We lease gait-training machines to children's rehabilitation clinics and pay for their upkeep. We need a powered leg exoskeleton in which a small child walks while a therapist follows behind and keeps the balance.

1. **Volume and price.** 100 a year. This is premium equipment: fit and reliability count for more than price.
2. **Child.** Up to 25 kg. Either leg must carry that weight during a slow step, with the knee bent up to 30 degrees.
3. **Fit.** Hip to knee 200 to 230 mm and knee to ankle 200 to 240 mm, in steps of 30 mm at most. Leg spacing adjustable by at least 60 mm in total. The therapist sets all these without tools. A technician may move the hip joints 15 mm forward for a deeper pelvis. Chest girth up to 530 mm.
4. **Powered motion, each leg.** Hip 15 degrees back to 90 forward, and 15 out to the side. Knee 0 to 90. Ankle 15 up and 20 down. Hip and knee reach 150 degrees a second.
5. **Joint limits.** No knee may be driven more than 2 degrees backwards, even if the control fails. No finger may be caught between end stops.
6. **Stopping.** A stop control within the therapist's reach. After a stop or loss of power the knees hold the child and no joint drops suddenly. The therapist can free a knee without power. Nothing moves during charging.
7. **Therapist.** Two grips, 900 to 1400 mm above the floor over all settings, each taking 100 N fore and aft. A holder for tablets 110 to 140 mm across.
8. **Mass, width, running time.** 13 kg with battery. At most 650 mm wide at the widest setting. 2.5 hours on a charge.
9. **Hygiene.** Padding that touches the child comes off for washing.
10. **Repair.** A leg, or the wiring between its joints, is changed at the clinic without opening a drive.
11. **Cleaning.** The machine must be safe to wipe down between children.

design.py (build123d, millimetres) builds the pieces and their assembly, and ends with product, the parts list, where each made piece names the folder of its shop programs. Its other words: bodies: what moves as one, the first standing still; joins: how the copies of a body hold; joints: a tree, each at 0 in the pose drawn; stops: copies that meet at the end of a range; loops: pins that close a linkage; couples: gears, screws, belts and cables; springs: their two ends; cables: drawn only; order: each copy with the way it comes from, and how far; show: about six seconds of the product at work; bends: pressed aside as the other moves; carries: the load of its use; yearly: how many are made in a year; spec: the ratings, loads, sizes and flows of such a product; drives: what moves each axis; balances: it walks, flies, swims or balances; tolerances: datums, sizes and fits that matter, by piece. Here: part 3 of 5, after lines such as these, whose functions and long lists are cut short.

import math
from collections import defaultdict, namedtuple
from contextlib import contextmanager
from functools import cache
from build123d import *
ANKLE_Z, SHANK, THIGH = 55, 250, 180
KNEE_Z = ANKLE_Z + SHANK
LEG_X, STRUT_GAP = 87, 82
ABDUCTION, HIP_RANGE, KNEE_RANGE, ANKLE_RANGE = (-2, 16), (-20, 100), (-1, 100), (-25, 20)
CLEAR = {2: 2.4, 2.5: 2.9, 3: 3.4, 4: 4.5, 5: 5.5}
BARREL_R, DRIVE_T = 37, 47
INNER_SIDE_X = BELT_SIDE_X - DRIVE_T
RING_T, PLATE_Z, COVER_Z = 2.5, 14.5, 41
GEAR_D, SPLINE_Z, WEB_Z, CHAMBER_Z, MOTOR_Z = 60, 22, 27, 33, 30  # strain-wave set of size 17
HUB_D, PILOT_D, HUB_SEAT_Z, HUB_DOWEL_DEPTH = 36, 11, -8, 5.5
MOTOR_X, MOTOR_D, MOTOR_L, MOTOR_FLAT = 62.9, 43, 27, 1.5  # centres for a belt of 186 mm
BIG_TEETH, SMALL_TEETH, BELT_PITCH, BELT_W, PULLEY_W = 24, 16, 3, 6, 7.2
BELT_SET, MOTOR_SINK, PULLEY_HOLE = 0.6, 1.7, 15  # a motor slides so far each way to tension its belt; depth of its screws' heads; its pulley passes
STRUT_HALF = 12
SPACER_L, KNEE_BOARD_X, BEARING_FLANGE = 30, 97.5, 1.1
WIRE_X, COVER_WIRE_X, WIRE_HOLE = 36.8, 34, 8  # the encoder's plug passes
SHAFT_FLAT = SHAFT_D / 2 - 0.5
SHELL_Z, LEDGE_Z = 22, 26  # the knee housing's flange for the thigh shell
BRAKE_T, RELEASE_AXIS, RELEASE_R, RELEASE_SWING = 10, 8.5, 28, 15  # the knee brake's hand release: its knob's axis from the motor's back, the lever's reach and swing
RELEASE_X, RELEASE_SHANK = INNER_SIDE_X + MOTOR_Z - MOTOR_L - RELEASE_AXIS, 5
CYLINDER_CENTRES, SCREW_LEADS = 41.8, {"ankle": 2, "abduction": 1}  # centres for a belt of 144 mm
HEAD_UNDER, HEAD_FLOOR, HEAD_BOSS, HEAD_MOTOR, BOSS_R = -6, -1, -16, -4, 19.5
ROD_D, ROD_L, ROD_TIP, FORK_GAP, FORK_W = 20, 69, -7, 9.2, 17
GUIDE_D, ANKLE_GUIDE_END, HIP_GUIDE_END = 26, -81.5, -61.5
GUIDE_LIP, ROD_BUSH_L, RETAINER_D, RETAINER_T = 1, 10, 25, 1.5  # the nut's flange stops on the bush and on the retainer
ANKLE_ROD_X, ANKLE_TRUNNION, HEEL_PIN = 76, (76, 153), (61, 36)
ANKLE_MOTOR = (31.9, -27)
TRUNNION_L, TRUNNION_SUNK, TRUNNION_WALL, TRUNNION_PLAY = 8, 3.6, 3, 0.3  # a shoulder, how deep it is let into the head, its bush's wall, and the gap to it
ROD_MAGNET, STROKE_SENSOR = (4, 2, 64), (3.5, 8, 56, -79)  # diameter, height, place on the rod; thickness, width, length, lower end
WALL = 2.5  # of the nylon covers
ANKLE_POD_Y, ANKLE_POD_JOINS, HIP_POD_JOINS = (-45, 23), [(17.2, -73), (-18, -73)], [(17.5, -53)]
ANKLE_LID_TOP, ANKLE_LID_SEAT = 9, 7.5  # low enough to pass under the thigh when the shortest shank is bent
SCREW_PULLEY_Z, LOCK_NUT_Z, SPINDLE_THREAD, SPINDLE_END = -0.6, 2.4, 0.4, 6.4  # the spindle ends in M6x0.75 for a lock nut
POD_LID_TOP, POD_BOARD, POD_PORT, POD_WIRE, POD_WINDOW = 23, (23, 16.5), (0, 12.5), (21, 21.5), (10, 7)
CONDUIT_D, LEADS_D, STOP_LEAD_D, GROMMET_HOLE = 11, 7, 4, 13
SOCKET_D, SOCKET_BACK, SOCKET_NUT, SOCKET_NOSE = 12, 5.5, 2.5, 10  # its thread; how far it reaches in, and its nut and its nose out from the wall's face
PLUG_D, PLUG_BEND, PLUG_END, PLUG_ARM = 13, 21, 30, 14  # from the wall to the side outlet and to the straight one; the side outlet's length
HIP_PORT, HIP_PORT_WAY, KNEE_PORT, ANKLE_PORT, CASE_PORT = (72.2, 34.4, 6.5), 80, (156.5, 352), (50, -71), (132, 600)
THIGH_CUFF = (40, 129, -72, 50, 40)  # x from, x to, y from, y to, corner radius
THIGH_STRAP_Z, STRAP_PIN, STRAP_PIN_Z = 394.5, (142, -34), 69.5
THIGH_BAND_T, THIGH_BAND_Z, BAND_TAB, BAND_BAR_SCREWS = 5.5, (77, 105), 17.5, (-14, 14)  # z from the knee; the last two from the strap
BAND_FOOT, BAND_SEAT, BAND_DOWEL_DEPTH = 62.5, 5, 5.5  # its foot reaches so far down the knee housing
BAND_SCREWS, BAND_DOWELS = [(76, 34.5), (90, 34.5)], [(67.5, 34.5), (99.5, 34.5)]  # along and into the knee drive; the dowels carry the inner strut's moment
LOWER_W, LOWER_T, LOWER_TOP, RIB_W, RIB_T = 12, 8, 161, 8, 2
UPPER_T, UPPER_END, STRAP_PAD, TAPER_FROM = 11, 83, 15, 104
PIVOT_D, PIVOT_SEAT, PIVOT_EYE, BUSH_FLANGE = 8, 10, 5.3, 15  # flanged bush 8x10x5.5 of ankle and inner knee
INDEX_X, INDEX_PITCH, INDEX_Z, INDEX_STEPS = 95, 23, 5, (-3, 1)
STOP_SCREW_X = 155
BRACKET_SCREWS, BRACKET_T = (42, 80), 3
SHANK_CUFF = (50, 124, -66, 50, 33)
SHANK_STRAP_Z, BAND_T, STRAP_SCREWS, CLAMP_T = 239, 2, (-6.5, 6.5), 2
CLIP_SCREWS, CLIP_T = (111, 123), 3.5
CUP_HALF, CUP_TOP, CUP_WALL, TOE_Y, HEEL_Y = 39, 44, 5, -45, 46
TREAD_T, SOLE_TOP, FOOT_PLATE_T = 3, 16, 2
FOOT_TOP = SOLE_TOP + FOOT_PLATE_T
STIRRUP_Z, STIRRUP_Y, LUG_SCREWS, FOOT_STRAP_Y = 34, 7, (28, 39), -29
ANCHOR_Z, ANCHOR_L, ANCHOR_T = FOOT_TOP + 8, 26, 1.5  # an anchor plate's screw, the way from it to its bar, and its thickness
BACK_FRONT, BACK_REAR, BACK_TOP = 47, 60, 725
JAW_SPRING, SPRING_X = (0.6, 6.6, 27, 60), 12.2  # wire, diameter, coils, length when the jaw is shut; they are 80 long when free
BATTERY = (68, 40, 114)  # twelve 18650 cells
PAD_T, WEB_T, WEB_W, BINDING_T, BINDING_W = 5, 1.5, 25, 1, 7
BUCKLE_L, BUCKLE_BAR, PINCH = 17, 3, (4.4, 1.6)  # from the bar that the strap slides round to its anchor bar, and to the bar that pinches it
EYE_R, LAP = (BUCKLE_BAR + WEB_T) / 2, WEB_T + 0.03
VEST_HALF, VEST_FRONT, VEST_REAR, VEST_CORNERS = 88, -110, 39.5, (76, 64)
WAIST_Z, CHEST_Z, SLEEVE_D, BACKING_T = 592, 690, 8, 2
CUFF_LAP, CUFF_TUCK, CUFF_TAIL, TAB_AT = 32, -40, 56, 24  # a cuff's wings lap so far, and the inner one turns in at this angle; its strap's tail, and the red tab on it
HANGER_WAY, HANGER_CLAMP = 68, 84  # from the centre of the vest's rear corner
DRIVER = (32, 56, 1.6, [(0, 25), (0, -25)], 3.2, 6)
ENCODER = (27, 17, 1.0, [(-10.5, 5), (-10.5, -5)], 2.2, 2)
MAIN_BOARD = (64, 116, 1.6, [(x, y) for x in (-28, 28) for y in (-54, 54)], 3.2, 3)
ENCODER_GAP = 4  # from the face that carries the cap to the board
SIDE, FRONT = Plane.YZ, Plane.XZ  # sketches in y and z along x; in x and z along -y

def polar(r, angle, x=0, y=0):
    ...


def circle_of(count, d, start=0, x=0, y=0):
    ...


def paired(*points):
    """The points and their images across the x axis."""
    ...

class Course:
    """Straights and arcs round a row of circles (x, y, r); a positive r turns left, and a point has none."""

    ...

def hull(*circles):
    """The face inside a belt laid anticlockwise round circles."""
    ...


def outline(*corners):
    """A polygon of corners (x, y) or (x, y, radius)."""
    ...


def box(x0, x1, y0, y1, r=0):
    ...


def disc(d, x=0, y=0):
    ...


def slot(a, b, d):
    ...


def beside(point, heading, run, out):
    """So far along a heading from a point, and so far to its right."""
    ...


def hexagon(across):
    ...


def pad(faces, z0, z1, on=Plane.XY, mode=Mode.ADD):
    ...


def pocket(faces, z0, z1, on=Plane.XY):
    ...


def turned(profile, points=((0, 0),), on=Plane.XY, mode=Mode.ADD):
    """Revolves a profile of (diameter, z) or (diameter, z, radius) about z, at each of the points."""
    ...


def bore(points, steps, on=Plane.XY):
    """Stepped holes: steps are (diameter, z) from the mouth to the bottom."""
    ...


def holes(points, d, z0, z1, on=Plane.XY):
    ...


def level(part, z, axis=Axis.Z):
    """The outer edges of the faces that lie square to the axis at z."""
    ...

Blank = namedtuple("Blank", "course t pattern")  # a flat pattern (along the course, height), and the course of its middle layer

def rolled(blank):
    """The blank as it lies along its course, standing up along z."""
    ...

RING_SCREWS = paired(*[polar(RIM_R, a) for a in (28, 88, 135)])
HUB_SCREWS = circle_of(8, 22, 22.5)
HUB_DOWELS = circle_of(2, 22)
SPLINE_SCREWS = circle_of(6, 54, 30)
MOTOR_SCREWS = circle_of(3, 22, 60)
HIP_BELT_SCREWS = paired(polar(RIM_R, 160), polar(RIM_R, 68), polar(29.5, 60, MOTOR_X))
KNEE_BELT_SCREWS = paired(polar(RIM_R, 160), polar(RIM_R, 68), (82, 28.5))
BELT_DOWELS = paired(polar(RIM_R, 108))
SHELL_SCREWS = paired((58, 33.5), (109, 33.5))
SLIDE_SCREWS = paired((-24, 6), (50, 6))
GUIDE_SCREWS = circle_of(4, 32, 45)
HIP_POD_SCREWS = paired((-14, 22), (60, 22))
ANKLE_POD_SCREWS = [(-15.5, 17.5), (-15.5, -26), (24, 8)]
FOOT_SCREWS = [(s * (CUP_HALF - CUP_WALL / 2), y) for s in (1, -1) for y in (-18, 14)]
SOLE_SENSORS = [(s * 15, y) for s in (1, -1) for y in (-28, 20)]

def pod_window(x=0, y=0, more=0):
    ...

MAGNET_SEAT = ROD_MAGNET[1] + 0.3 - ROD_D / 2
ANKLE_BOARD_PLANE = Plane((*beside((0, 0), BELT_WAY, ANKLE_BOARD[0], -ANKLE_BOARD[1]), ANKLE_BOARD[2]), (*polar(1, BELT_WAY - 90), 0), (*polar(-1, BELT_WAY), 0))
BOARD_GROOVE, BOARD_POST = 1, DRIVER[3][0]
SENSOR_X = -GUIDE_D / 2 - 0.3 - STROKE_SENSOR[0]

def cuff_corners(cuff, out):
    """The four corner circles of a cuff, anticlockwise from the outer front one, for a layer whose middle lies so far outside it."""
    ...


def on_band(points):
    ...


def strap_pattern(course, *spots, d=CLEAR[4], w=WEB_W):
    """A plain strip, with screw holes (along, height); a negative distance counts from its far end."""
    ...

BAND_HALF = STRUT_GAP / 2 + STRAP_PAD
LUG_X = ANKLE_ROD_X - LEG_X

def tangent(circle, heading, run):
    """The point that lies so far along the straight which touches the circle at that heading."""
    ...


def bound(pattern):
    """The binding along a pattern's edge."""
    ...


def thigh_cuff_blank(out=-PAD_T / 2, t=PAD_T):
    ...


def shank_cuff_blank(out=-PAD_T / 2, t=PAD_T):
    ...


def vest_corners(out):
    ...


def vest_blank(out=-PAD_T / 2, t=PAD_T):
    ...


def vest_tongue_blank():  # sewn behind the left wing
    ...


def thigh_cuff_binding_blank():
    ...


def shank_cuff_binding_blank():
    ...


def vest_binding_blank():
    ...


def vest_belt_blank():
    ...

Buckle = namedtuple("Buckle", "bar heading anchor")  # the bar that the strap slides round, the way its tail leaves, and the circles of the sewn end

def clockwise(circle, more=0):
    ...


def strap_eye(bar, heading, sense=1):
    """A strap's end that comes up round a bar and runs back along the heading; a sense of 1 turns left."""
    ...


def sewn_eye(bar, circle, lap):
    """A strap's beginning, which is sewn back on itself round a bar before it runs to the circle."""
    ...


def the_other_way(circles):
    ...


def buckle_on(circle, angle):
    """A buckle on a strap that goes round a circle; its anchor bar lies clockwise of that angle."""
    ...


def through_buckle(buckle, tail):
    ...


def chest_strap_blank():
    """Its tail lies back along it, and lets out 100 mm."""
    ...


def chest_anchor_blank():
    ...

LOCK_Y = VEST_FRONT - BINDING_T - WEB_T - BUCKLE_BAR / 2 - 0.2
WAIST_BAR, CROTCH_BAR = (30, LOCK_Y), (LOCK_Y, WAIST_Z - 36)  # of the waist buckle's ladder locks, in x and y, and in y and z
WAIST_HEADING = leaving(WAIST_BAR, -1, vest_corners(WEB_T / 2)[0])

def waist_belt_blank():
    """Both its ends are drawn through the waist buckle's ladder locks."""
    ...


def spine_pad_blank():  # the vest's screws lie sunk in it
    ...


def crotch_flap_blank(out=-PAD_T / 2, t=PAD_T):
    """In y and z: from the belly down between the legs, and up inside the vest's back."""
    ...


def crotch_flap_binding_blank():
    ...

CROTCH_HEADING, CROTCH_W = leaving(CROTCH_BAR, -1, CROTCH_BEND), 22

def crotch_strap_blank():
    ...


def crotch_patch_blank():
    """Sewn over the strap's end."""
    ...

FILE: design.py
SHOULDER_AT, SHOULDER_WAY, SHOULDER_END, SHOULDER_BOUND = (36, 22), -71, 136, 56


def shoulder_way(out):
    """Forward from the vest's back, and up; for a layer whose middle lies so far outside the pad's."""
    return [(-out, 692), (22, 712, -22 - out), (SHOULDER_END - 20, 717, -20 - out), (SHOULDER_END + out, 699)]


def shoulder_pad_blank():
    course = Course(*shoulder_way(0))
    return Blank(course, PAD_T, box(0, course.length, -19, 19, 10))


def shoulder_pad_binding_blank():
    course = Course(*shoulder_way((PAD_T + BINDING_T) / 2))
    return Blank(course, BINDING_T, bound(box(SHOULDER_BOUND, course.length, -19, 19, 10)))


SHOULDER_OUT = PAD_T / 2 + BINDING_T + WEB_T / 2
SHOULDER_BUCKLE = Buckle((SHOULDER_END + SHOULDER_OUT + EYE_R, 706), 90, None)


def shoulder_strap_blank():
    """Its tail lies back over the pad; let out, it lifts the pad by 80 mm."""
    way, lapped = shoulder_way(SHOULDER_OUT), the_other_way(shoulder_way(SHOULDER_OUT + LAP)[1:3])
    course = Course(Course(*way).at(SHOULDER_BOUND + 3), way[2], *strap_eye(SHOULDER_BUCKLE.bar, SHOULDER_BUCKLE.heading), *lapped, tangent(lapped[1], 235, 3))
    return Blank(course, WEB_T, strap_pattern(course))


def shoulder_anchor_blank():
    """From the buckle back to the chest belt, which its inner edge meets first."""
    x, y, r = vest_corners(WEB_T - 0.25)[0]
    way = Vector(polar(1, SHOULDER_WAY))
    centre = Vector(x, y) - Vector(SHOULDER_AT)
    run = centre.dot(way) + math.sqrt(r ** 2 - (abs(centre.cross(way).Z) - WEB_W / 2) ** 2) + WEB_T / 2
    course = Course(*sewn_eye(polar(-BUCKLE_L, 90, *SHOULDER_BUCKLE.bar), (run + 4, CHEST_Z - 7, 4), 14), (run, CHEST_Z - 13))
    return Blank(course, WEB_T, strap_pattern(course))


def cuff_buckle(cuff):
    return buckle_on(cuff_corners(cuff, BINDING_T + WEB_T / 2)[3], -90)


def cuff_strap_course(cuff, *start):
    """Clockwise from the outer bar round the cuff's front, and through the buckle."""
    return Course(*start, clockwise(cuff_corners(cuff, BINDING_T + WEB_T / 2)[0]), *through_buckle(cuff_buckle(cuff), CUFF_TAIL))


def cuff_anchor_blank(cuff, x):
    """From the inner bar to the buckle."""
    course = Course((x, 9), (x + 6, -14, 6), *cuff_buckle(cuff).anchor)
    return Blank(course, WEB_T, strap_pattern(course, *[(9, z) for z in STRAP_SCREWS]))


def thigh_strap_blank():
    course = cuff_strap_course(THIGH_CUFF, *sewn_eye(STRAP_PIN, clockwise(cuff_corners(THIGH_CUFF, BINDING_T + WEB_T / 2)[0]), 22))
    return Blank(course, WEB_T, strap_pattern(course))


def thigh_anchor_blank():
    return cuff_anchor_blank(THIGH_CUFF, THIGH_CUFF[0] - THIGH_BAND_T - 6 - WEB_T / 2)


SHANK_STRAP_HALF = BAND_HALF + BAND_T + WEB_T / 2


def shank_strap_blank():
    course = cuff_strap_course(SHANK_CUFF, (LEG_X + SHANK_STRAP_HALF, 9), (LEG_X + SHANK_STRAP_HALF - 6, -14, -6))
    return Blank(course, WEB_T, strap_pattern(course, *[(9, z) for z in STRAP_SCREWS]))


def shank_anchor_blank():
    return cuff_anchor_blank(SHANK_CUFF, LEG_X - SHANK_STRAP_HALF)


# The instep strap, in x from the leg's centre line and z: an arch, a slope with the buckle, a dip, and the rise to the outer anchor plate
INSTEP_END, INSTEP_ARCH, INSTEP_DIP = (CUP_HALF + ANCHOR_T / 2, ANCHOR_Z + ANCHOR_L), (-29, 78, -17), (17, 42, 10)


def foot_buckle():
    slope = Course(INSTEP_ARCH, INSTEP_DIP)
    down = math.degrees(slope.legs[0][3])
    bar, anchor = [slope.at(slope.length - 13 - back, EYE_R) for back in (BUCKLE_L, 0)]
    return Buckle(bar, down + 180, [clockwise(INSTEP_DIP), *strap_eye(anchor, down, -1), beside(anchor, down, 13, EYE_R - LAP)])


def foot_strap_blank():
    (x, z), buckle = INSTEP_END, foot_buckle()
    course = Course(*sewn_eye((-x, z), INSTEP_ARCH, 16), *strap_eye(buckle.bar, buckle.heading), (*beside(buckle.bar, buckle.heading, 8, 50 + LAP - EYE_R), -50), (-14, 130))
    return Blank(course, WEB_T, strap_pattern(course))


def foot_anchor_blank():
    course = Course(*sewn_eye(INSTEP_END, clockwise(INSTEP_DIP), 16), *foot_buckle().anchor)
    return Blank(course, WEB_T, strap_pattern(course))


def hanger_blank():
    """Sewn to the chest belt and clamped on the back plate's top edge; outward from the centre of the vest's rear corner, and up."""
    run, top = VEST_CORNERS[1] + 1.5 * WEB_T, BACK_TOP + WEB_T / 2
    course = Course((run, CHEST_Z - 10), (run + 4, top - 4, -4), (HANGER_CLAMP + 13, top - 20, -20), (HANGER_CLAMP + 36, 690))
    return Blank(course, WEB_T, strap_pattern(course, *[(course.legs[2][0] + HANGER_CLAMP - run - 4, z) for z in STRAP_SCREWS]))


def belt_loop_blank():
    """Bridges a cuff's strap; its ends are sewn to the cuff."""
    mid, r, edge = WEB_T / 2, 6, WEB_W / 2 - 0.5
    top = BINDING_T + WEB_T + LAP + mid + 0.3
    course = Course((-26, mid), (-edge - 9.5, mid + r, r), (-edge, top - r, -r), (edge, top - r, -r), (edge + 9.5, mid + r, r), (26, mid))
    return Blank(course, WEB_T, strap_pattern(course, w=18))


def make_belt_loop():
    return rolled(belt_loop_blank())


def make_pull_tab():
    with BuildPart() as tab:
        pad(box(0, 38, -8.5, 8.5), 0, WEB_T)
    return tab.part


def make_thigh_cuff():
    return rolled(thigh_cuff_blank())


def make_shank_cuff():
    return rolled(shank_cuff_blank())


def make_vest():
    return rolled(vest_blank())


def make_vest_tongue():
    return rolled(vest_tongue_blank())


def make_thigh_cuff_binding():
    return rolled(thigh_cuff_binding_blank())


def make_shank_cuff_binding():
    return rolled(shank_cuff_binding_blank())


def make_vest_binding():
    return rolled(vest_binding_blank())


def make_vest_belt():
    return rolled(vest_belt_blank())


def make_chest_strap():
    return rolled(chest_strap_blank())


def make_waist_belt():
    return rolled(waist_belt_blank())


def make_crotch_flap():
    return rolled(crotch_flap_blank())


def make_crotch_flap_binding():
    return rolled(crotch_flap_binding_blank())


def make_crotch_strap():
    return rolled(crotch_strap_blank())


def make_shoulder_pad():
    return rolled(shoulder_pad_blank())


def make_thigh_strap():
    return rolled(thigh_strap_blank())


def make_shank_strap():
    return rolled(shank_strap_blank())


def make_foot_strap():
    return rolled(foot_strap_blank())


def make_chest_anchor():
    return rolled(chest_anchor_blank())


def make_thigh_anchor():
    return rolled(thigh_anchor_blank())


def make_shank_anchor():
    return rolled(shank_anchor_blank())


def make_foot_anchor():
    return rolled(foot_anchor_blank())


def make_spine_pad():
    return rolled(spine_pad_blank())


def make_hanger():
    return rolled(hanger_blank())


def make_crotch_patch():
    return rolled(crotch_patch_blank())


def make_shoulder_pad_binding():
    return rolled(shoulder_pad_binding_blank())


def make_shoulder_strap():
    return rolled(shoulder_strap_blank())


def make_shoulder_anchor():
    return rolled(shoulder_anchor_blank())


# ======================================================================== Boards, bare
def bare_board(length, width, t, screws, hole, corner):
    with BuildPart() as board:
        pad(box(-length / 2, length / 2, -width / 2, width / 2, corner), 0, t)
        holes(screws, hole, 0, t)
    return board.part


def make_driver_board():
    return bare_board(*DRIVER)


def make_encoder_board():
    return bare_board(*ENCODER)


def make_main_board():
    return bare_board(*MAIN_BOARD)


# ======================================================================== Bought parts, to their catalogue sizes
# Every thread in metal is fitted with thread lock, but those of the cam levers and the tray's knobs.
def round_part(*profile):
    with BuildPart() as part:
        turned(profile)
    return part.part


def sleeve(inside, outside, z0, z1):
    return round_part((inside, z0), (outside, z0), (outside, z1), (inside, z1))


def screw(head, m, length, key, top):
    with BuildPart() as part:
        turned([(0, -length), (0.77 * m, -length), (m, 0.12 * m - length), *head])
        pocket(hexagon(key), top - 0.45 * m, top)
    return part.part


def cap_screw(m, length):  # ISO 4762
    d, key = {2: (3.8, 1.5), 2.5: (4.5, 2), 3: (5.5, 2.5), 4: (7, 3), 5: (8.5, 4)}[m]
    return screw([(m, 0), (d, 0), (d, 0.9 * m), (d - 0.2 * m, m), (0, m)], m, length, key, m)


def button_screw(m, length):  # ISO 7380
    d, h, key = 1.9 * m, 0.55 * m, {3: 2, 4: 2.5, 5: 3}[m]
    return screw([(m, 0), (d, 0), (d, 0.15 * h), (0.91 * d, 0.4 * h), (0.68 * d, 0.78 * h), (0.42 * d, h), (0, h)], m, length, key, h)


def flanged_screw(m, length):  # ISO 7380-2
    d, h, key = {3: 6.9, 4: 9.4}[m], 0.55 * m, {3: 2, 4: 2.5}[m]
    return screw([(m, 0), (d, 0), (d, 0.2 * m), (1.75 * m, 0.2 * m), (1.35 * m, 0.8 * h), (0.8 * m, h), (0, h)], m, length, key, h)


def flat_screw(m, length):  # ISO 10642
    return screw([(m, -0.62 * m), (2.24 * m, 0), (0, 0)], m, length, {3: 2, 4: 2.5}[m], 0)


def set_screw(m, length):  # ISO 4026
    return screw([(m, 0), (0, 0)], m, length, m / 2, 0)


def tapping_screw(d, length):
    head, h = 1.9 * d, 0.83 * d
    with BuildPart() as part:
        turned([(0, -length), (0.2 * d, -length), (d, 0.8 * d - length), (d, 0), (head, 0), (head, 0.58 * h), (0.65 * head, h), (0, h)])
        pocket([box(-d / 2, d / 2, -0.3, 0.3), box(-0.3, 0.3, -d / 2, d / 2)], 0.45 * h, h)
    return part.part


def shoulder_screw(length, thread):  # shoulder of 6, M5
    return screw([(5, -length), (5.97, -length), (5.97, 0), (10, 0), (10, 2.6), (9.2, 3), (0, 3)], 5, length + thread, 3, 3)


def dowel(d, length):  # ISO 2338, or hardened ISO 8734
    return round_part((0, 0), (0.8 * d, 0), (d, d / 10), (d, length - d / 10), (0.8 * d, length), (0, length))


def grommet(bore_d):
    """In a wall below z = 0; it is slit, and is laid round its cable."""
    neck, rim = GROMMET_HOLE + 0.2, GROMMET_HOLE + 1.6
    return round_part((bore_d, 1.5), (neck, 1.5), (rim, 0.5), (rim, 0), (neck, 0), (neck, -WALL), (rim, -WALL), (rim, -WALL - 0.5), (neck, -WALL - 1.5), (bore_d, -WALL - 1.5))


def make_loom_socket():  # IEC 61076-2-113, M12 hybrid
    """It comes through a wall below z = 0 from behind, and has its leads moulded in."""
    return round_part((0, -SOCKET_BACK), (14.6, -SOCKET_BACK), (14.6, -WALL), (SOCKET_D, -WALL), (SOCKET_D, SOCKET_NOSE), (9.2, SOCKET_NOSE), (9.2, 3), (0, 3))


def loom_plug(tee):
    """On its socket, with a side outlet along x. A tee's cores are joined inside it, and leave along z too."""
    mouth = SOCKET_NUT + 0.5
    with BuildPart() as plug:
        turned([(0, 3.2), (9, 3.2), (9, SOCKET_NOSE), (SOCKET_D, SOCKET_NOSE), (SOCKET_D, mouth), (14.5, mouth), (14.5, 13), (PLUG_D, 13), (PLUG_D, PLUG_END if tee else PLUG_BEND + PLUG_D / 2, 1 if tee else 6), (0, PLUG_END if tee else PLUG_BEND + PLUG_D / 2)])
        pad(disc(PLUG_D - 1, 0, PLUG_BEND), 0, PLUG_ARM, SIDE)
    return plug.part


def make_oval_bush():
    with BuildPart() as bush:
        pad(pod_window(more=0.2), 0, HEAD_FLOOR - HEAD_UNDER)
        pocket(slot((-2.5, 0), (2.5, 0), 4), 0, HEAD_FLOOR - HEAD_UNDER)
    return bush.part


def make_jaw_spring():
    wire, d, coils, length = JAW_SPRING
    with BuildPart() as spring:
        with BuildLine():
            path = Helix((length - wire) / coils, length - wire, (d - wire) / 2, (0, 0, wire / 2))
        with BuildSketch(Plane(path @ 0, z_dir=path % 0)):
            Circle(wire / 2)
        sweep(is_frenet=True)
    return spring.part


def make_stroke_sensor():
    t, width, length, _ = STROKE_SENSOR
    with BuildPart() as sensor:
        pad(box(0, t, -width / 2, width / 2), 0, length)
    return sensor.part


def make_anchor_plate():
    """About its screw, x toward its bar."""
    half = WEB_W / 2 + 0.5
    with BuildPart() as plate:
        pad(hull((0, 0, 5), (ANCHOR_L - 6, -half - 1, 2.5), (ANCHOR_L, -half - 2, 1.5), (ANCHOR_L, half + 2, 1.5), (ANCHOR_L - 6, half + 1, 2.5)), 0, ANCHOR_T)
        pocket([box(ANCHOR_L - 5, ANCHOR_L + 2, -half, half), disc(CLEAR[4])], 0, ANCHOR_T)
        pad(disc(BUCKLE_BAR, ANCHOR_L, ANCHOR_T / 2), -half - 1, half + 1, FRONT)
    return plate.part


def thin_nut(m, flats, t):
    with BuildPart() as nut:
        pad(hexagon(flats), 0, t)
        holes([(0, 0)], m, 0, t)
    return nut.part


def make_spacer():
    with BuildPart() as spacer:
        pad(hexagon(5), 0, SPACER_L)
        pad(disc(3), -6, 0)
        holes([(0, 0)], 3, SPACER_L - 7, SPACER_L)
    return spacer.part


def make_circular_spline():
    with BuildPart() as ring:
        turned([(43.2, SPLINE_Z), (GEAR_D - 0.02, SPLINE_Z), (GEAR_D - 0.02, WEB_Z), (43.2, WEB_Z)])
        holes(SPLINE_SCREWS, CLEAR[3], SPLINE_Z, WEB_Z)
    return ring.part


def make_flexspline():
    boss = PLATE_Z + 2
    with BuildPart() as cup:
        turned([(PILOT_D, PLATE_Z), (27.2, PLATE_Z), (27.2, boss - 1), (43, boss - 1, 1.2), (43, WEB_Z - 0.5), (41.8, WEB_Z - 0.5), (41.8, boss - 0.4), (28, boss - 0.4), (28, boss), (PILOT_D, boss)])
        holes(HUB_SCREWS, CLEAR[3], PLATE_Z, boss)
    return cup.part


def make_wave_generator():
    with BuildPart() as wave:
        pad(disc(41.6), SPLINE_Z, WEB_Z - 0.5)
        pocket(disc(8.04) & box(-5, SHAFT_FLAT + 0.02, -5, 5), SPLINE_Z, WEB_Z)
    return wave.part


def motor_stator(d, length, rotor_d, rear=()):
    """About its mounting face, the shaft along +z."""
    with BuildPart() as stator:
        turned([(4.2, 0), (d - 1, 0), (d, -0.5), (d, 1 - length), (d - 2, -length), (4.2, -length), (4.2, 4 - length), (rotor_d + 0.6, 4 - length), (rotor_d + 0.6, -6), (4.2, -6)])
        holes(MOTOR_SCREWS, 3, 0, -5.5)
        if rear:
            holes(rear, 2.5, -length, 3.5 - length)
    return stator.part


def motor_rotor(length, rotor_d, tail=0):
    with BuildPart() as rotor:
        turned([(0, 10.6), (4, 10.6), (4, -6.5), (rotor_d, -6.5), (rotor_d, 4.5 - length), (4, 4.5 - length), (4, -length - tail), (0, -length - tail)])
        pocket(box(MOTOR_FLAT, 3, -3, 3), 3.2, 10.6)
        if tail:
            pocket(box(MOTOR_FLAT, 3, -3, 3), -length - tail, -length - 0.1)
    return rotor.part


def on_motor_shaft(wheel, z0, z1):
    """Gives a bore of 4 the flat of a motor's shaft."""
    with BuildPart() as part:
        add(wheel)
        pad(box(MOTOR_FLAT + 0.02, 2.2, -1.5, 1.5), z0, z1)
    return part.part


BRAKE_SCREWS, SLIM_MOTOR = circle_of(2, 23), (30, 70, 16)


def make_brake_magnet():
    with BuildPart() as brake:
        turned([(17, 0), (30, 0), (30, BRAKE_T), (5, BRAKE_T), (5, 4.1), (17, 4.1)])
        bore(BRAKE_SCREWS, [(5, BRAKE_T), (5, 7), (CLEAR[2.5], 7), (CLEAR[2.5], 0)])
    return brake.part


def make_brake_lever():
    """It turns on the brake's back, where its ramps lift the armature; it latches at both ends."""
    with BuildPart() as lever:
        turned([(0, 5), (4.95, 5), (4.95, BRAKE_T), (14, BRAKE_T), (14, BRAKE_T + 2), (0, BRAKE_T + 2)])
        pad(box(0, RELEASE_R, -3.5, 3.5), BRAKE_T, BRAKE_T + 2)
        pad(box(RELEASE_R - 10, RELEASE_R, -3.5, 3.5), RELEASE_AXIS - 3.5, BRAKE_T)
        holes([(0, RELEASE_AXIS)], 4, RELEASE_R, RELEASE_R - 8, SIDE)
    return lever.part


def make_release_knob():
    """Its shank's shoulder bears on the lever at z = 0."""
    return round_part((0, -6), (4, -6), (4, 0), (RELEASE_SHANK, 0), (RELEASE_SHANK, 12), (8, 12), (12, 28, 3), (0, 28))


def pulley_d(teeth):
    return teeth * BELT_PITCH / math.pi - 0.76


def pulley(teeth, bore_d, hub_from, hub_to, flanges=(0, PULLEY_W - 0.5), hub=10.5):
    d = pulley_d(teeth)
    with BuildPart() as wheel:
        pad(disc(d), 0, PULLEY_W)
        pocket([disc(1.8, *p) for p in circle_of(teeth, d - 0.5, 180 / teeth)], 0, PULLEY_W)
        for z in flanges:
            pad(disc(d + 3.5), z, z + 0.5)
        pad(disc(hub), hub_from, hub_to)
        holes([(0, 0)], bore_d, hub_from, hub_to)
    return wheel.part


def make_input_pulley():
    with BuildPart() as wheel:
        add(pulley(BIG_TEETH, 8.02, -0.4, PULLEY_W + 0.4))
        holes([(0, PULLEY_W / 2)], 3, 0, 20, SIDE)
    return wheel.part


def make_motor_pulley():
    """Without flanges, so that the belt slides off it."""
    with BuildPart() as wheel:
        add(pulley(SMALL_TEETH, 4.02, 0, PULLEY_W, ()))
        holes([(0, PULLEY_W / 2)], 3, 0, 20, SIDE)
    return wheel.part

def make_screw_pulley():
    """The lock nut lies sunk in it, with room for a socket, and draws its hub onto the bearing's inner ring."""
    floor = LOCK_NUT_Z - SCREW_PULLEY_Z
    with BuildPart() as wheel:
        add(pulley(BIG_TEETH, 6.02, -2.4, PULLEY_W, hub=10))
        pad(box(2.52, 4, -2, 2), -2, floor)
        holes([(0, 0)], 15.5, floor, PULLEY_W)
    return wheel.part


def make_clevis_pin():
    groove = -FORK_W - 0.2
    return round_part((0, 2), (10, 2), (10, 0), (5.98, 0), (5.98, groove), (5, groove), (5, groove - 0.75), (5.98, groove - 0.75), (5.98, -19.5), (5, -20), (0, -20))


def make_e_clip():  # DIN 6799
    with BuildPart() as clip:
        pad(disc(11), 0, 0.7)
        pocket([disc(5), box(0, 6, -2.05, 2.05)], 0, 0.7)
    return clip.part


def belt(centres):
    loop = lambda out: hull((0, 0, pulley_d(BIG_TEETH) / 2 + out), (centres, 0, pulley_d(SMALL_TEETH) / 2 + out))
    with BuildPart() as part:
        pad(loop(1.2), 0.6, 0.6 + BELT_W)
        pocket(loop(0), 0, PULLEY_W)
    return part.part


def ball_screw(end):
    with BuildPart() as spindle:
        turned([(0, end - 0.5), (8, end - 0.5), (8, -17), (9.5, -17), (9.5, -15), (6, -15), (6, SPINDLE_END), (0, SPINDLE_END)])
        pocket(box(2.5, 4, -4, 4), -2.8, SPINDLE_END)
        pocket(hexagon(2.5), SPINDLE_END - 3, SPINDLE_END)  # a key holds it while its nut is tightened
    return spindle.part


def make_ball_nut():
    return round_part((8.1, -12), (14, -12), (14, 0), (22, 0), (22, 2.5), (8.1, 2.5))


def cam_lever(stud):
    """On its thrust washer at z = 0; the handle points along x."""
    with BuildPart() as lever:
        turned([(0, -stud), (5, -stud), (5, 0), (16, 0), (16, 4), (14, 6), (0, 6)])
        pad(disc(17, 0, 14.3), -8, 8, FRONT)
        pad(Course((0, 21), (14, 4, -20), (42, 13)).strip(3.5), -7, 7, FRONT)
        pocket([box(-12, 5, y - 1.2, y + 1.2) for y in (-3.5, 3.5)], 16, 24)
    return lever.part


def make_plunger_body():
    with BuildPart() as part:
        turned([(4.1, -5.5), (6, -5.5), (6, 0), (11, 0), (11, 13), (6.1, 13), (6.1, 2), (4.1, 2)])
    return part.part


def make_plunger_pin():
    return round_part((0, -10), (3.4, -10), (4, -9.5), (4, 2), (6, 2), (6, 17), (4, 17), (4, 10), (0, 10))


def make_knob_stud():
    with BuildPart() as knob:
        turned([(0, -16), (5, -16), (5, 0), (14, 0), (14, 3), (28, 4, 1.5), (28, 11, 3), (0, 11)])
        pocket([disc(7, *p) for p in circle_of(6, 32)], 2, 11)
    return knob.part


def ladder_buckle(cheek):
    """About the bar that the strap slides round; the tail leaves along x, and the wearer lies toward y."""
    bars, half = [(-BUCKLE_L, 0), (PINCH[0], -PINCH[1]), (0, 0)], WEB_W / 2 + 0.5
    with BuildPart() as buckle:
        for s in (1, -1):
            pad(hull(*[(*bar, cheek) for bar in bars]), s * half, s * (half + 2.5))
            chamfer(level(buckle, s * (half + 2.5)), 0.6)
        pad([disc(BUCKLE_BAR, *bar) for bar in bars], -half, half)
    return buckle.part


def make_waist_buckle():
    """Three ladder locks round a push button, about the waist's height."""
    body = (LOCK_Y + 2.7, LOCK_Y - 5.3)
    lock = lambda bar, heading: [bar, beside(bar, heading, *PINCH)]
    with BuildPart() as buckle:
        pad(box(-20, 20, -17, 17, 6), -body[0], -body[1], FRONT)
        with BuildSketch(FRONT.offset(-body[1])):
            Ellipse(13, 9)
        extrude(amount=3, taper=25)
        half = WEB_W / 2 + 0.5
        for s in (1, -1):
            bars = [(s * x, y) for x, y in lock(WAIST_BAR, WAIST_HEADING)]
            pad([disc(BUCKLE_BAR, *bar) for bar in bars], -half, half)
            for z in (half, -half - 3):
                pad([slot((s * 14, LOCK_Y - 1), bar, 4) for bar in bars], z, z + 3)
        bars, half = [(y, z - WAIST_Z) for y, z in lock(CROTCH_BAR, CROTCH_HEADING)], CROTCH_W / 2 + 0.5
        pad([disc(BUCKLE_BAR, *bar) for bar in bars], -half, half, SIDE)
        pad(box(LOCK_Y - 3, LOCK_Y + 1, -28, -15), -half, half, SIDE)
        for x in (half, -half - 3):
            pad([slot((LOCK_Y - 1, -24), bar, 4) for bar in bars], x, x + 3, SIDE)
    return buckle.part


def make_battery():
    with BuildPart() as pack:
        pad(box(-BATTERY[0] / 2, BATTERY[0] / 2, 0, BATTERY[1], 2), 0, BATTERY[2])
    return pack.part


def make_rocker():
    with BuildPart() as switch:
        pad(box(-9.5, 9.5, -6.35, 6.35), -11, 0)
        pad(box(-3.9, 3.9, -2.4, 2.4), -17.1, -11)
        pad(box(-10.5, 10.5, -7.5, 7.5), 0, 2)
        pad(outline((-8.3, 2), (8.3, 2), (8.3, 5.1), (-8.3, 3.1)), -5, 5, FRONT)
    return switch.part


# ======================================================================== Putting it together
X, Y, Z = Vector(1, 0, 0), Vector(0, 1, 0), Vector(0, 0, 1)
places, bodies = defaultdict(list), defaultdict(list, back=[])
joins, joints, stops, loops, couples, drives, bends, springs, cables = ([] for _ in range(9))
benches = [[]]  # the order of assembly, and of each group that is being built aside


def tidy(v):
    return [round(c, 4) for c in v]


class Kit:
    """A frame in which pieces are placed as on the left side; on the right side the places are their mirror images."""

    def __init__(self, side, body, origin=(0, 0, 0), x=X, z=Z):
        self.side, self.body, self.plane = side, body, Plane(origin, x, z)

    def named(self, name):
        return name if name == "back" else f"{self.side} {name}"

    def on(self, body=None, origin=(0, 0, 0), x=X, z=Z):
        return Kit(self.side, body or self.body, self.plane.from_local_coords(Vector(origin)), self.turned(x), self.turned(z))

    def turned(self, v):
        return self.plane.x_dir * v.X + self.plane.y_dir * v.Y + self.plane.z_dir * v.Z

    def sided(self, v):
        return Vector(-v.X, v.Y, v.Z) if self.side == "right" else v

    def point(self, *p):
        return self.sided(self.plane.from_local_coords(Vector(*p)))

    def way(self, v):
        return self.sided(self.turned(Vector(v).normalized()))

    def lay(self, piece, spot=(0, 0, 0), up=Z, x=None, even="y"):
        """A copy whose z points up. A piece that serves both sides is symmetric along one of its axes: even."""
        over = lambda axis: -1 if even == axis and self.side == "right" else 1
        places[piece].append(Plane(self.point(*spot), self.way(x or (X if abs(up.X) < 0.9 else Y)) * over("x"), self.way(up) * over("z")).location)
        name = f"{piece}-{len(places[piece])}"
        bodies[self.named(self.body)].append(name)
        return name

    def step(self, names, way, travel=70):
        """way: a direction, several moves from its place outward, or how it is formed in place."""
        if isinstance(way, str):
            how = {"in_place": way}
        elif isinstance(way, list):
            how = {"path": [tidy(self.sided(self.turned(move))) for move in way]}
        else:
            how = {"from": tidy(self.way(way)), "travel": travel} if benches[-1] else {}
        benches[-1].append({"put": list(names), **how})

    def put(self, piece, way, spot=(0, 0, 0), travel=70, **how):
        self.step([name := self.lay(piece, spot, **how)], way, travel)
        return name

    def put_handed(self, piece, way, travel=70):
        return self.put(f"{piece} {self.side}", way, travel=travel)

    def screws(self, piece, points, z, up=Z, travel=45):
        """Screws whose heads bear at z and look up or down."""
        self.step(names := [self.lay(piece, (x, y, z), up) for x, y in points], up, travel)
        return names

    def unit(self, fixed, moving, body, way, spot=(0, 0, 0), travel=70, **how):
        """A bought unit of two parts, one of which moves with another body."""
        self.step(names := [self.lay(fixed, spot, **how), self.on(body).lay(moving, spot, **how)], way, travel)
        return names

    def joint(self, name, moves, axis, spot=(0, 0, 0), kind="hinge", **more):
        sense = -1 if kind == "hinge" and self.side == "right" else 1
        joints.append({"name": self.named(name), "type": kind, "on": self.named(self.body), "moves": self.named(moves), "at": tidy(self.point(*spot)), "axis": tidy(self.way(axis) * sense), **more})
        return self.named(name)

    def stop(self, name, at, *between):
        stops.append({"joint": self.named(name), "at": at, "between": between})

    def through(self, *spots):
        """Points of a cable: x, y, z and its direction there."""
        return [[self.named(self.body), tidy(self.point(*p[:3])), tidy(self.way(p[3]))] for p in spots]


@contextmanager
def group(name):
    benches.append([])
    yield ["@" + name]
    steps = benches.pop()
    benches[-1].append({"group": name, "steps": steps})


def join(a, b, how):
    joins.append([a, b, how])


def cable(d, finish, *runs):
    cables.append({"d": d, "finish": finish, "through": [p for run in runs for p in run]})


def motor_with_pulley(kit, kind, body, centre, z, pulley_z, x=X):
    """The pulley is set on the shaft on the bench, where a key reaches its screw; the screw ends 0.6 under the grooves."""
    motor, wheel = kit.on(origin=(*centre, z), x=x), kit.on(body, (*centre, pulley_z), x)
    with group(kit.named(body)) as aside:
        stator, rotor = motor.unit(f"{kind} motor stator", f"{kind} motor rotor", body, -Z)
        small = wheel.put("Motor pulley", Z)
        wheel.put("Set screw M3x4", X, (MOTOR_FLAT + 4, 0, PULLEY_W / 2), up=X)
    kit.step(aside, -Z)
    motor.screws("Button screw M3x6", MOTOR_SCREWS, 3 - MOTOR_SINK)
    return motor, stator, rotor, small


def belt_stage(kit, name, motor, pulleys, centre, z, length):
    """The belt from the motor's pulley to the big one."""
    loop = kit.put(f"Belt {length}", "wound", (0, 0, z), x=Vector(*centre))
    kit.joint(motor, motor, Z, (*centre, z))
    couples.append({"follows": kit.named(motor), "drive": kit.named(name), "between": pulleys, "belt": loop})


def encoder(kit, spots=((0, 0, X),), screws="Cap screw M2x4"):
    """Encoder boards in their pocket over a face at z = 0."""
    boards = []
    for x, y, way in spots:
        at = kit.on(origin=(x, y, 0), x=way)
        boards.append(at.put("Encoder board", -Z, (0, 0, ENCODER_GAP + ENCODER[2]), up=-Z))
        at.screws(screws, ENCODER[3], ENCODER_GAP, -Z)
    return boards


def fit_grommet(kit, wall, spot, way, piece="Lead grommet"):
    """It grips its leads, so that no pull reaches their plugs."""
    join(kit.put(piece, way, spot, travel=20, up=way), wall, "press")


def fit_socket(kit, spot, way, piece="Drive socket", path=-Z):
    """From inside its cover; gives the frame of the wall's face."""
    wall = kit.on(origin=spot, x=Z, z=way)
    wall.put(piece, path, travel=20)
    wall.put("Socket nut", Z, travel=20)
    return wall


def hub_dowels(link, flange):
    """They clock the link on its flange, and carry its torque."""
    for x, y in HUB_DOWELS:
        join(link.put("Hard dowel 3x10", -Z, (x, y, RING_T - 5), travel=20), flange, "press")


def knee_brake(kit, motor_body, rotor):
    """On the motor's back; its lever points to the rear. Pushed down, it frees the knee without any power."""
    names = [kit.lay("Brake magnet"), kit.on(motor_body).lay("Brake disc"), kit.on("brake release").lay("Brake lever", x=Y)]
    kit.step(names, Z)
    join(names[1], rotor, "glue")  # retaining compound, on the flat
    kit.screws("Cap screw M2.5x10", BRAKE_SCREWS, 7)
    kit.joint("brake release", "brake release", Z, (0, 0, BRAKE_T), range=(0, RELEASE_SWING), holds_by=[names[0], names[2]])


def rotary_drive(kit, link, joint):
    """The drive of hip or knee, on the body that carries its housing; link is the frame of the driven link."""
    knee, kind = joint == "knee", joint.capitalize()
    shaft_body, motor_body, board_x = f"{joint} input", f"{joint} motor", KNEE_BOARD_X if joint == "knee" else MOTOR_X
    turning = kit.on(shaft_body)
    housing = kit.put_handed("Knee housing", Z) if knee else kit.put("Hip housing", Z)
    for x, z in BAND_DOWELS * knee:
        join(kit.put("Hard dowel 5x10", -Y, (x, 5 - BARREL_R, z), travel=20, up=-Y), housing, "press")
    race, first = kit.unit("Flanged bearing outer", "Flanged bearing inner", shaft_body, Z, (0, 0, CHAMBER_Z - 5))
    join(race, housing, "press")
    with group(kit.named(shaft_body)) as aside:
        shaft = turning.put("Input shaft", Z)
        big = turning.put("Input pulley", Z, (0, 0, CHAMBER_Z + 0.4))
        turning.put("Set screw M3x6", X, (SHAFT_FLAT + 6, 0, CHAMBER_Z + 4), up=X)
    kit.step(aside, Z)
    join(first, shaft, "press")
    kit.put("Circular spline", -Z)
    kit.screws("Cap screw M3x10", SPLINE_SCREWS, SPLINE_Z, -Z)
    wave = turning.put("Wave generator", -Z)
    join(wave, shaft, "glue")  # retaining compound, on the flat
    with group(kit.named(f"{joint} output")) as aside:
        plate = kit.put_handed(f"{kind} bearing plate", Z)
        kit.unit("Crossed roller outer", "Crossed roller inner", link.body, -Z)
        flange = link.put("Output flange", Z)
        hub_dowels(link, flange)
        join(stem := link.put("Encoder stem", Z, (0, 0, DRIVE_T - 40.6)), flange, "press")
        flexspline = link.put("Flexspline", Z)
        link.screws("Cap screw M3x8", HUB_SCREWS, PLATE_Z + 2)
    kit.step(aside, -Z)
    kit.put("Clamp ring", -Z)
    kit.screws("Button screw M3x20", RING_SCREWS, 0, -Z)

    join(kit.put("Cable bush 2", Z, (WIRE_X, 0, MOTOR_Z)), housing, "press")
    motor, stator, rotor, small = motor_with_pulley(kit, "Braked" if knee else "Flat", motor_body, (MOTOR_X, 0), MOTOR_Z, CHAMBER_Z + 0.4)
    if knee:
        knee_brake(motor.on(origin=(0, 0, -MOTOR_L), z=-Z), motor_body, rotor)
    belt_stage(kit, shaft_body, motor_body, [small, big], (MOTOR_X, 0), CHAMBER_Z + 0.4, 186)
    for pin in kit.screws("Dowel 3x10", BELT_DOWELS, COVER_Z - 4.5):
        join(pin, housing, "press")
    with group(kit.named(f"{joint} belt cover")) as aside:
        cover = kit.put("Knee belt cover", Z) if knee else kit.put_handed("Hip belt cover", Z)
        race, second = kit.unit("Bearing 688 outer", "Bearing 688 inner", shaft_body, -Z, (0, 0, COVER_Z))
        join(race, cover, "press")
        join(kit.put("Cable bush 2", -Z, (COVER_WIRE_X, 0, COVER_Z)), cover, "press")
    kit.step(aside, Z)
    join(second, shaft, "press")
    kit.screws("Flat screw M3x12", KNEE_BELT_SCREWS if knee else HIP_BELT_SCREWS, DRIVE_T)
    join(cup := link.put("Magnet cup", Z, (0, 0, DRIVE_T - 0.6)), stem, "glue")
    join(link.put("Magnet", Z, (0, 0, DRIVE_T - 0.6)), cup, "glue")
    spots = [(board_x + x, y) for x, y in DRIVER[3]]
    kit.screws("Spacer", spots, MOTOR_Z, -Z)
    kit.driver = kit.put("Driver board", -Z, (board_x, 0, MOTOR_Z - SPACER_L), up=-Z)
    kit.screws("Button screw M3x6", spots, MOTOR_Z - SPACER_L - DRIVER[2], -Z)

    kit.joint(joint, link.body, Z, range=KNEE_RANGE if knee else HIP_RANGE)
    kit.joint(shaft_body, shaft_body, Z)
    couples.append({"follows": kit.named(shaft_body), "drive": kit.named(joint), "ratio": -100, "between": [wave, flexspline], "unit": True})
    # 0.128 N m x 1.5 x 100 at an efficiency of 0.7; the peak is held under the gear's 37 N m
    drives.append({"joint": kit.named(joint), "by": [stator, rotor], "rated": 13, "peak": 30, "speed": 180, "brake": knee})
    if knee:
        kit.stop(joint, KNEE_RANGE[0], flange, plate)


def cylinder(kit, joint, reach):
    """A ball-screw cylinder on its own body; reach is the distance from its trunnions to its fork's pin."""
    ankle = joint == "ankle"
    rod_body, screw_body, motor_body = f"{joint} rod", f"{joint} screw", f"{joint} motor"
    rod, turning = kit.on(rod_body, (0, 0, -reach)), kit.on(screw_body)
    centre, end = (ANKLE_MOTOR, ANKLE_GUIDE_END) if ankle else ((CYLINDER_CENTRES, 0), HIP_GUIDE_END)
    kit.step([spindle := turning.lay(f"{joint.capitalize()} ball screw"), nut := rod.lay(f"{joint.capitalize()} ball nut", (0, 0, ROD_L))], Z)
    name = rod.put("Rod", -Z, travel=90)
    if ankle:
        join(rod.put("Rod magnet", -X, (MAGNET_SEAT, 0, ROD_MAGNET[2]), travel=15, up=-X), name, "glue")
    with group(kit.named(f"{joint} guide")) as aside:
        guide = kit.put(f"{joint.capitalize()} rod guide", Z)
        join(kit.put("Rod bush", Z, (0, 0, end + GUIDE_LIP), travel=90), guide, "press")
    kit.step(aside, -Z, 130)
    kit.put("Bearing retainer", Z)
    kit.unit("Screw bearing outer", "Screw bearing inner", screw_body, Z, (0, 0, HEAD_BOSS + 1))  # the lock nut preloads it
    head = kit.put_handed("Ankle head", Z) if ankle else kit.put("Abduction head", Z)
    if not ankle:
        join(kit.put("Oval bush", Z, (POD_WIRE[0], -POD_WIRE[1], HEAD_UNDER)), head, "press")
    kit.screws("Cap screw M3x8", GUIDE_SCREWS, HEAD_BOSS - 3, -Z, 110)
    _, stator, rotor, small = motor_with_pulley(kit, "Ankle" if ankle else "Flat", motor_body, centre, HEAD_MOTOR, SCREW_PULLEY_Z, Vector(*centre).normalized())
    big = turning.put("Screw pulley", Z, (0, 0, SCREW_PULLEY_Z))
    turning.put("Spindle nut, thread lock", Z, (0, 0, LOCK_NUT_Z))
    belt_stage(kit, screw_body, motor_body, [small, big], centre, SCREW_PULLEY_Z, 144)
    if not ankle:
        with group(kit.named("abduction pod")) as aside:
            front = -Y if kit.side == "left" else Y  # the same two halves change places on the right side
            kit.put("Abduction pod rear", -front)
            kit.put("Abduction pod front", front)
            kit.put("Tapping screw 2.9x13", front, (HIP_POD_JOINS[0][0], 5 * front.Y, HIP_POD_JOINS[0][1]), up=front)
        kit.step(aside, -Z, 140)
    kit.joint(rod_body, rod_body, -Z, kind="slide", range=(-28, 21.5) if ankle else (-12, 1.5))
    kit.joint(screw_body, screw_body, Z)
    couples.append({"follows": kit.named(screw_body), "drive": kit.named(rod_body), "ratio": 360 / SCREW_LEADS[joint] * (-1 if kit.side == "right" else 1), "between": [spindle, nut], "unit": True})
    return [stator, rotor]


def calf_pod(kit):
    """Round the cylinder as it hangs. The rear half, with the board, is plugged beside it and slid up over the motor; the leads' slack is tucked in before the front half closes it."""
    with group(kit.named("calf pod rear")) as aside:
        kit.put_handed("Calf pod rear", X)
        kit.socket = fit_socket(kit, (ANKLE_PORT[0], ANKLE_POD_Y[0], ANKLE_PORT[1]), -Y, path=[-Z * 15.5, Y * 20, X * 80])
        board = kit.on(origin=ANKLE_BOARD_PLANE.origin, x=ANKLE_BOARD_PLANE.x_dir, z=ANKLE_BOARD_PLANE.z_dir)
        kit.driver = board.put("Driver board", [Y * (BOARD_GROOVE + 0.3), Z * 3, Y * 80])
        board.screws("Tapping screw 2.2x6.5", [BOARD_POST], DRIVER[2])
    kit.step(aside, [-Z * 72, X * 90])
    with group(kit.named("calf pod front")) as aside:
        half = kit.put_handed("Calf pod front", -X)
        join(kit.put("Stroke sensor", X, (SENSOR_X, 0, STROKE_SENSOR[3]), travel=30), half, "glue")
    kit.step(aside, -X, 110)
    kit.on(x=Y, z=X).screws("Tapping screw 2.9x9.5", ANKLE_POD_JOINS, -4, -Z)
    kit.put_handed("Calf pod lid", Z)
    kit.screws("Tapping screw 2.9x25", ANKLE_POD_SCREWS, ANKLE_LID_SEAT)


def abduction_lid(kit):
    """Its leads are plugged to its board on the bench, and led from there into the open case."""
    with group(kit.named("abduction lid")) as aside:
        fit_grommet(kit, kit.put("Abduction pod lid", Z), (-21, *POD_PORT), -X)
        board = kit.on(origin=(POD_BOARD[0], 0, POD_BOARD[1]), x=Y, z=-Z)
        kit.driver = board.put("Driver board", Z)
        board.screws("Tapping screw 2.2x6.5", DRIVER[3], DRIVER[2])
    kit.step(aside, Z)
    kit.screws("Tapping screw 2.9x19", HIP_POD_SCREWS, 3)


def fork_pin(kit):
    """The pin through a rod's fork, along the kit's z."""
    pin = kit.put("Clevis pin", Z, (0, 0, FORK_W / 2))
    join(kit.put("E-clip 5", -X, (0, 0, -FORK_W / 2 - 0.9), travel=20), pin, "snap")


def pivot_bush(kit, z, eye):
    """The bush in an eye that begins at z."""
    join(kit.put("Pivot bush", Z, (0, 0, z + PIVOT_EYE), travel=20), eye, "press")


def small_pivot(kit, z):
    """The pin through that bush, and its screw."""
    kit.put("Pivot pin", -Z, (0, 0, z), travel=25)
    kit.put("Short screw, thread lock", Z, (0, 0, z + 10))


def trunnion(eye):
    """The screw through a bush whose flange lies on z = 0."""
    eye.put("Trunnion screw", Z, (0, 0, TRUNNION_L - TRUNNION_SUNK - TRUNNION_PLAY - TRUNNION_WALL))


def strap_clamp(kit, screw):
    """On a strap whose face lies at z = 0."""
    kit.put("Strap clamp", Z, travel=25)
    kit.screws(screw, [(x, 0) for x in STRAP_SCREWS], CLAMP_T)


def buckled(kit, kind, buckle, way, piece="Strap buckle"):
    """A strap of two halves: one is sewn round its buckle, the other is drawn through it and pinched."""
    with group(kit.named(f"{kind} strap")) as aside:
        frame = kit.put(piece, Z, (*buckle.bar, 0), x=Vector(polar(1, buckle.heading)), even="z")
        halves = [kit.put(f"{kind.capitalize()} {half}", "threaded", even="z") for half in ("strap", "anchor")]
        join(halves[1], frame, "sew" if kind == "shoulder" else "tie")
    kit.step(aside, way, 100)
    return halves


def foot(kit, struts):
    kit.put("Heel cup", Z, even="x")
    with group(kit.named("heel lug")) as aside:
        lug = kit.on(origin=(LUG_X, 0, 0), x=Y, z=X)
        name = lug.put("Heel lug", Z, even="z")
        join(lug.put("Lug bush", Z, (*HEEL_PIN, -4.5)), name, "press")
    kit.step(aside, Y)
    kit.on(z=-Y).screws("Button screw M4x10", [(LUG_X, z) for z in LUG_SCREWS], CUP_WALL - HEEL_Y)
    plate = kit.put("Foot plate", -Z, (0, 0, SOLE_TOP), even="x")
    sole = kit.put("Sole", -Z, even="x")
    kit.screws("Cap screw M3x12", FOOT_SCREWS, SOLE_TOP - 4, -Z)
    join(kit.put("Tread", -Z, even="x"), sole, "glue")
    for sensor in kit.screws("Sole sensor", SOLE_SENSORS, FOOT_TOP):
        join(sensor, plate, "glue")
    join(kit.put("Insole", Z, (0, 0, FOOT_TOP), even="x"), plate, "glue")  # hook-and-loop, so that it comes off for washing
    for strut in struts:
        with group(kit.named(f"stirrup {struts.index(strut) + 1}")) as aside:
            pivot_bush(strut.on("foot"), -2, strut.on("foot").put("Stirrup", Z))
        strut.step(aside, Z)
        strut.on("foot").screws("Button screw M4x10", paired((STIRRUP_Z - ANKLE_Z, STIRRUP_Y)), PIVOT_EYE - 2)
    across_foot = kit.on(origin=(0, FOOT_STRAP_Y, 0), z=-Y)
    bars = []
    for s in (-1, 1):
        plate = kit.on(origin=(s * CUP_HALF, FOOT_STRAP_Y, ANCHOR_Z), x=Z, z=X * s)
        bars.append(plate.put("Anchor plate", Z, travel=25))
        plate.put("Flanged screw M4x6", Z, (0, 0, ANCHOR_T))
    frame = across_foot.put("Strap buckle", Z, (*foot_buckle().bar, 0), x=Vector(polar(1, foot_buckle().heading)), even="z")
    strap, anchor = [across_foot.put(f"Foot {half}", "threaded", even="z") for half in ("strap", "anchor")]
    for half, bar in ((strap, bars[0]), (anchor, frame)):
        join(half, bar, "tie")  # an eye sewn round the bar
    course = foot_anchor_blank().course
    rise = course.legs[4]
    up = -Vector(polar(1, math.degrees(rise[3])))
    join(across_foot.put("Pull tab", "tied", (*course.along(rise, rise[1], -WEB_T / 2), 0), up=Z.cross(up), x=up), anchor, "sew")
    return strap


def cuff(kit, kind, carrier):
    with group(kit.named(f"{kind} cuff")) as aside:
        padding = kit.put(f"{kind.capitalize()} cuff", Z, even="x")
        join(kit.put(f"{kind.capitalize()} cuff binding", "tied", even="x"), padding, "sew")
    kit.step(aside, -Y, 150)
    join(padding, carrier, "glue")  # hook-and-loop, so that it comes off for washing
    return padding


def cuff_strap(kit, kind, sizes, z, padding):
    buckle = cuff_buckle(sizes)
    strap, _ = buckled(kit.on(origin=(0, 0, z)), kind, buckle, -Y)
    outer, *_, inner = cuff_corners(sizes, -0.25)
    for (x, y, r), heading in ((outer, -38), (inner, -142)):
        out = Vector(polar(1, heading))
        join(kit.put("Belt loop", "tied", (*polar(r, heading, x, y), z), up=Z.cross(out), x=Z, even="z"), padding, "sew")
    tail = Vector(polar(1, buckle.heading))
    join(kit.put("Pull tab", "tied", (*beside(buckle.bar, buckle.heading, TAB_AT, LAP - BUCKLE_BAR / 2), z), up=tail.cross(Z), x=tail), strap, "sew")
    return strap


def lower_leg(world):
    """Foot, lower struts and ankle cylinder."""
    side = world.side
    struts = [Kit(side, "lower shank", (LEG_X + s * STRUT_GAP / 2, 0, ANKLE_Z), Z, X * s) for s in (1, -1)]
    instep_strap = foot(world.on("foot", (LEG_X, 0, 0)), struts)
    names = []
    for s, strut in zip((1, -1), struts):
        with group(world.named(f"lower strut {len(names) + 1}")) as aside:
            names.append(strut.put("Lower strut", Z))
            plate = world.on("lower shank", (LEG_X + s * (STRUT_GAP - BRACKET_T) / 2, 0, ANKLE_Z), Y, X)
            bracket = plate.put("Pod bracket", Z * -s, even="z")
            strut.screws("Button screw M4x10", [(x, 0) for x in BRACKET_SCREWS], -BRACKET_T, -Z)
            eye = plate.on(origin=(ANKLE_TRUNNION[0], ANKLE_TRUNNION[1] - ANKLE_Z, s * BRACKET_T / 2), z=Z * s)
            join(eye.put("Trunnion bush", Z), bracket, "press")
            bends.extend([instep_strap, name] for name in (names[-1], bracket) if s < 0)
        strut.step(aside, Z)
        small_pivot(strut, -2)
    line = Vector(0, *ANKLE_TRUNNION) - Vector(0, *HEEL_PIN)
    pod = Kit(side, "ankle pod", (ANKLE_ROD_X, *ANKLE_TRUNNION), line.cross(X), line)
    with group(world.named("ankle cylinder")) as aside:
        motor = cylinder(pod, "ankle", line.length)
    world.step(aside, Y, 110)
    for s in (1, -1):
        trunnion(world.on("ankle pod", (LEG_X + s * STRUT_GAP / 2, *ANKLE_TRUNNION), Y, X * s))
    fork_pin(world.on("ankle rod", (ANKLE_ROD_X, *HEEL_PIN), -Y, -X))
    calf_pod(pod)
    shank = world.on("lower shank")
    # 0.11 N m x 1.5 on a lead of 2 at an efficiency of 0.8 give 410 N, on a lever of 57 mm at least.
    # The stroke sensor reads the rod's magnet through the guide, so the ankle's angle is known as soon as it is switched on.
    drives.append({"joint": shank.joint("ankle", "foot", -X, (LEG_X, 0, ANKLE_Z), range=ANKLE_RANGE), "by": motor, "rated": 20, "peak": 38, "speed": 120})
    shank.joint("ankle pod", "ankle pod", X, (ANKLE_ROD_X, *ANKLE_TRUNNION), range=(-8, 5))
    loops.append({"between": [world.named("ankle rod"), world.named("foot")], "at": tidy(world.point(ANKLE_ROD_X, *HEEL_PIN)), "axis": [1, 0, 0]})
    return names, pod


def plunger(lock, name, locks):
    """An index plunger with its knob; locks notes how far it must be pulled."""
    _, pin = lock.unit("Plunger body", "Plunger pin", name, Z)
    lock.on(name).put("Lock knob", Z, (0, 0, 13))
    lock.on(name).put("Button screw M4x12", Z, (0, 0, 23))
    locks[lock.joint(name, name, Z, kind="slide", range=(0, 5))] = 5
    return pin


def knee_and_shank(world):
    side = world.side
    drive = Kit(side, "knee", (INNER_SIDE_X, 0, KNEE_Z), Z, X)
    outer, inner = [Kit(side, "shank", (LEG_X + s * STRUT_GAP / 2, 0, ANKLE_Z), Z, X * s) for s in (1, -1)]
    rotary_drive(drive, drive.on("shank"), "knee")
    over = drive.on(origin=(0, 0, DRIVE_T))
    with group(world.named("thigh slide")) as aside:
        slide = over.put("Thigh slide", Z)
        drive.encoder, = encoder(over)
    over.step(aside, Z)
    over.screws("Cap screw M4x12", SLIDE_SCREWS, 6.5)
    upper = [outer.put("Outer strut", -Z)]
    drive.on("shank").screws("Cap screw M3x16", HUB_SCREWS, HUB_SEAT_Z, -Z)

    thigh, shank = world.on("knee"), world.on("shank")
    with group(world.named("thigh shell")) as aside:
        shell = thigh.on(origin=(0, 0, KNEE_Z)).put_handed("Thigh shell", Z)
        for insert in drive.screws("Insert M3", SHELL_SCREWS, SHELL_Z):
            join(insert, shell, "press")  # knurled and set with heat
        drive.socket = fit_socket(thigh, (KNEE_PORT[0], BARREL_R, KNEE_PORT[1]), Y)
    world.step(aside, -X)
    drive.screws("Cap screw M3x8", SHELL_SCREWS, LEDGE_Z)
    knob = world.on("brake release").put("Release knob", Y, (RELEASE_X, RELEASE_R, KNEE_Z + MOTOR_X), up=Y)
    for end in (0, RELEASE_SWING):
        world.stop("brake release", end, knob, shell)
    band = thigh.on(origin=(0, 0, KNEE_Z)).put_handed("Thigh band", Y)
    thigh.on(z=-Y).screws("Cap screw M5x12", [(x, KNEE_Z + z) for x, z in on_band(BAND_SCREWS)], -BARREL_R - BAND_SEAT, -Z)
    thigh_pad = cuff(thigh.on(origin=(sum(THIGH_CUFF[:2]) / 2, 0, 0)), "thigh", band)
    hinge = inner.on("knee", (SHANK, 0, 0))
    with group(world.named("inner knee")) as aside:
        upper.append(inner.put("Inner strut", Z))
        pivot_bush(inner.on(origin=(SHANK, 0, 0)), UPPER_T - 6, upper[1])
        hinge.put("Inner thigh bar", Z)
        small_pivot(hinge, UPPER_T - 6)
    world.step(aside, -X)
    top = hinge.on(origin=(THIGH_STRAP_Z - KNEE_Z, 0, UPPER_T + 6.5))
    top.screws("Flat screw M3x10", [(z, 0) for z in BAND_BAR_SCREWS], 0)
    strap = cuff_strap(thigh, "thigh", THIGH_CUFF, THIGH_STRAP_Z, thigh_pad)
    strap_clamp(top.on(origin=(0, 0, WEB_T)), "Short screw, thread lock")
    join(pin := thigh.put("Strap pin", Z, (*STRAP_PIN, KNEE_Z + STRAP_PIN_Z), travel=55), shell, "glue")  # epoxy; it stands in a blind hole
    join(strap, pin, "tie")

    with group(world.named("lower leg")) as aside:
        lower, pod = lower_leg(world)
    world.step(aside, -Z, 110)
    locks, catches = {}, []
    for name, strut, slid in zip(("outer lock", "inner lock"), (outer, inner), lower):
        stop = strut.on("lower shank").put("Set screw M3x8", -Z, (STOP_SCREW_X, 0, LOWER_T + 1.3 - 8), travel=25, up=-Z)
        lock = shank.on(origin=strut.plane.from_local_coords(Vector(INDEX_X, 0, INDEX_Z)) - Y * STRUT_HALF, z=-Y)
        catches.append([plunger(lock, name, locks), slid])
    travel = [k * INDEX_PITCH for k in INDEX_STEPS]
    shank.joint("shank length", "lower shank", -Z, (LEG_X, 0, ANKLE_Z + INDEX_X), "slide", range=travel, after=locks, holds_by=catches[0], lifted=True)
    for end in travel:
        shank.stop("shank length", end, stop, upper[1])
    band = shank.on(origin=(LEG_X, 0, SHANK_STRAP_Z)).put("Calf band", Y, even="z")
    shank_pad = cuff(shank.on(origin=(LEG_X, 0, 0)), "shank", band)
    cuff_strap(shank, "shank", SHANK_CUFF, SHANK_STRAP_Z, shank_pad)
    # a deep bend of the knee folds the thigh cuff's soft back in
    bends.extend([a, b] for a in bodies[world.named("knee")] if a.startswith("Thigh cuff") for b in bodies[world.named("shank")] if b.startswith(("Calf band", "Shank cuff")))
    for strut in (outer, inner):
        strap_clamp(strut.on(origin=(SHANK_STRAP_Z - ANKLE_Z, 0, STRAP_PAD + BAND_T + WEB_T)), "Button screw M4x10")
    outer.put_handed("Conduit clip", Z)
    outer.screws("Button screw M3x6", [(x, 0) for x in CLIP_SCREWS], UPPER_T + CLIP_T)
    return slide, drive, outer, pod
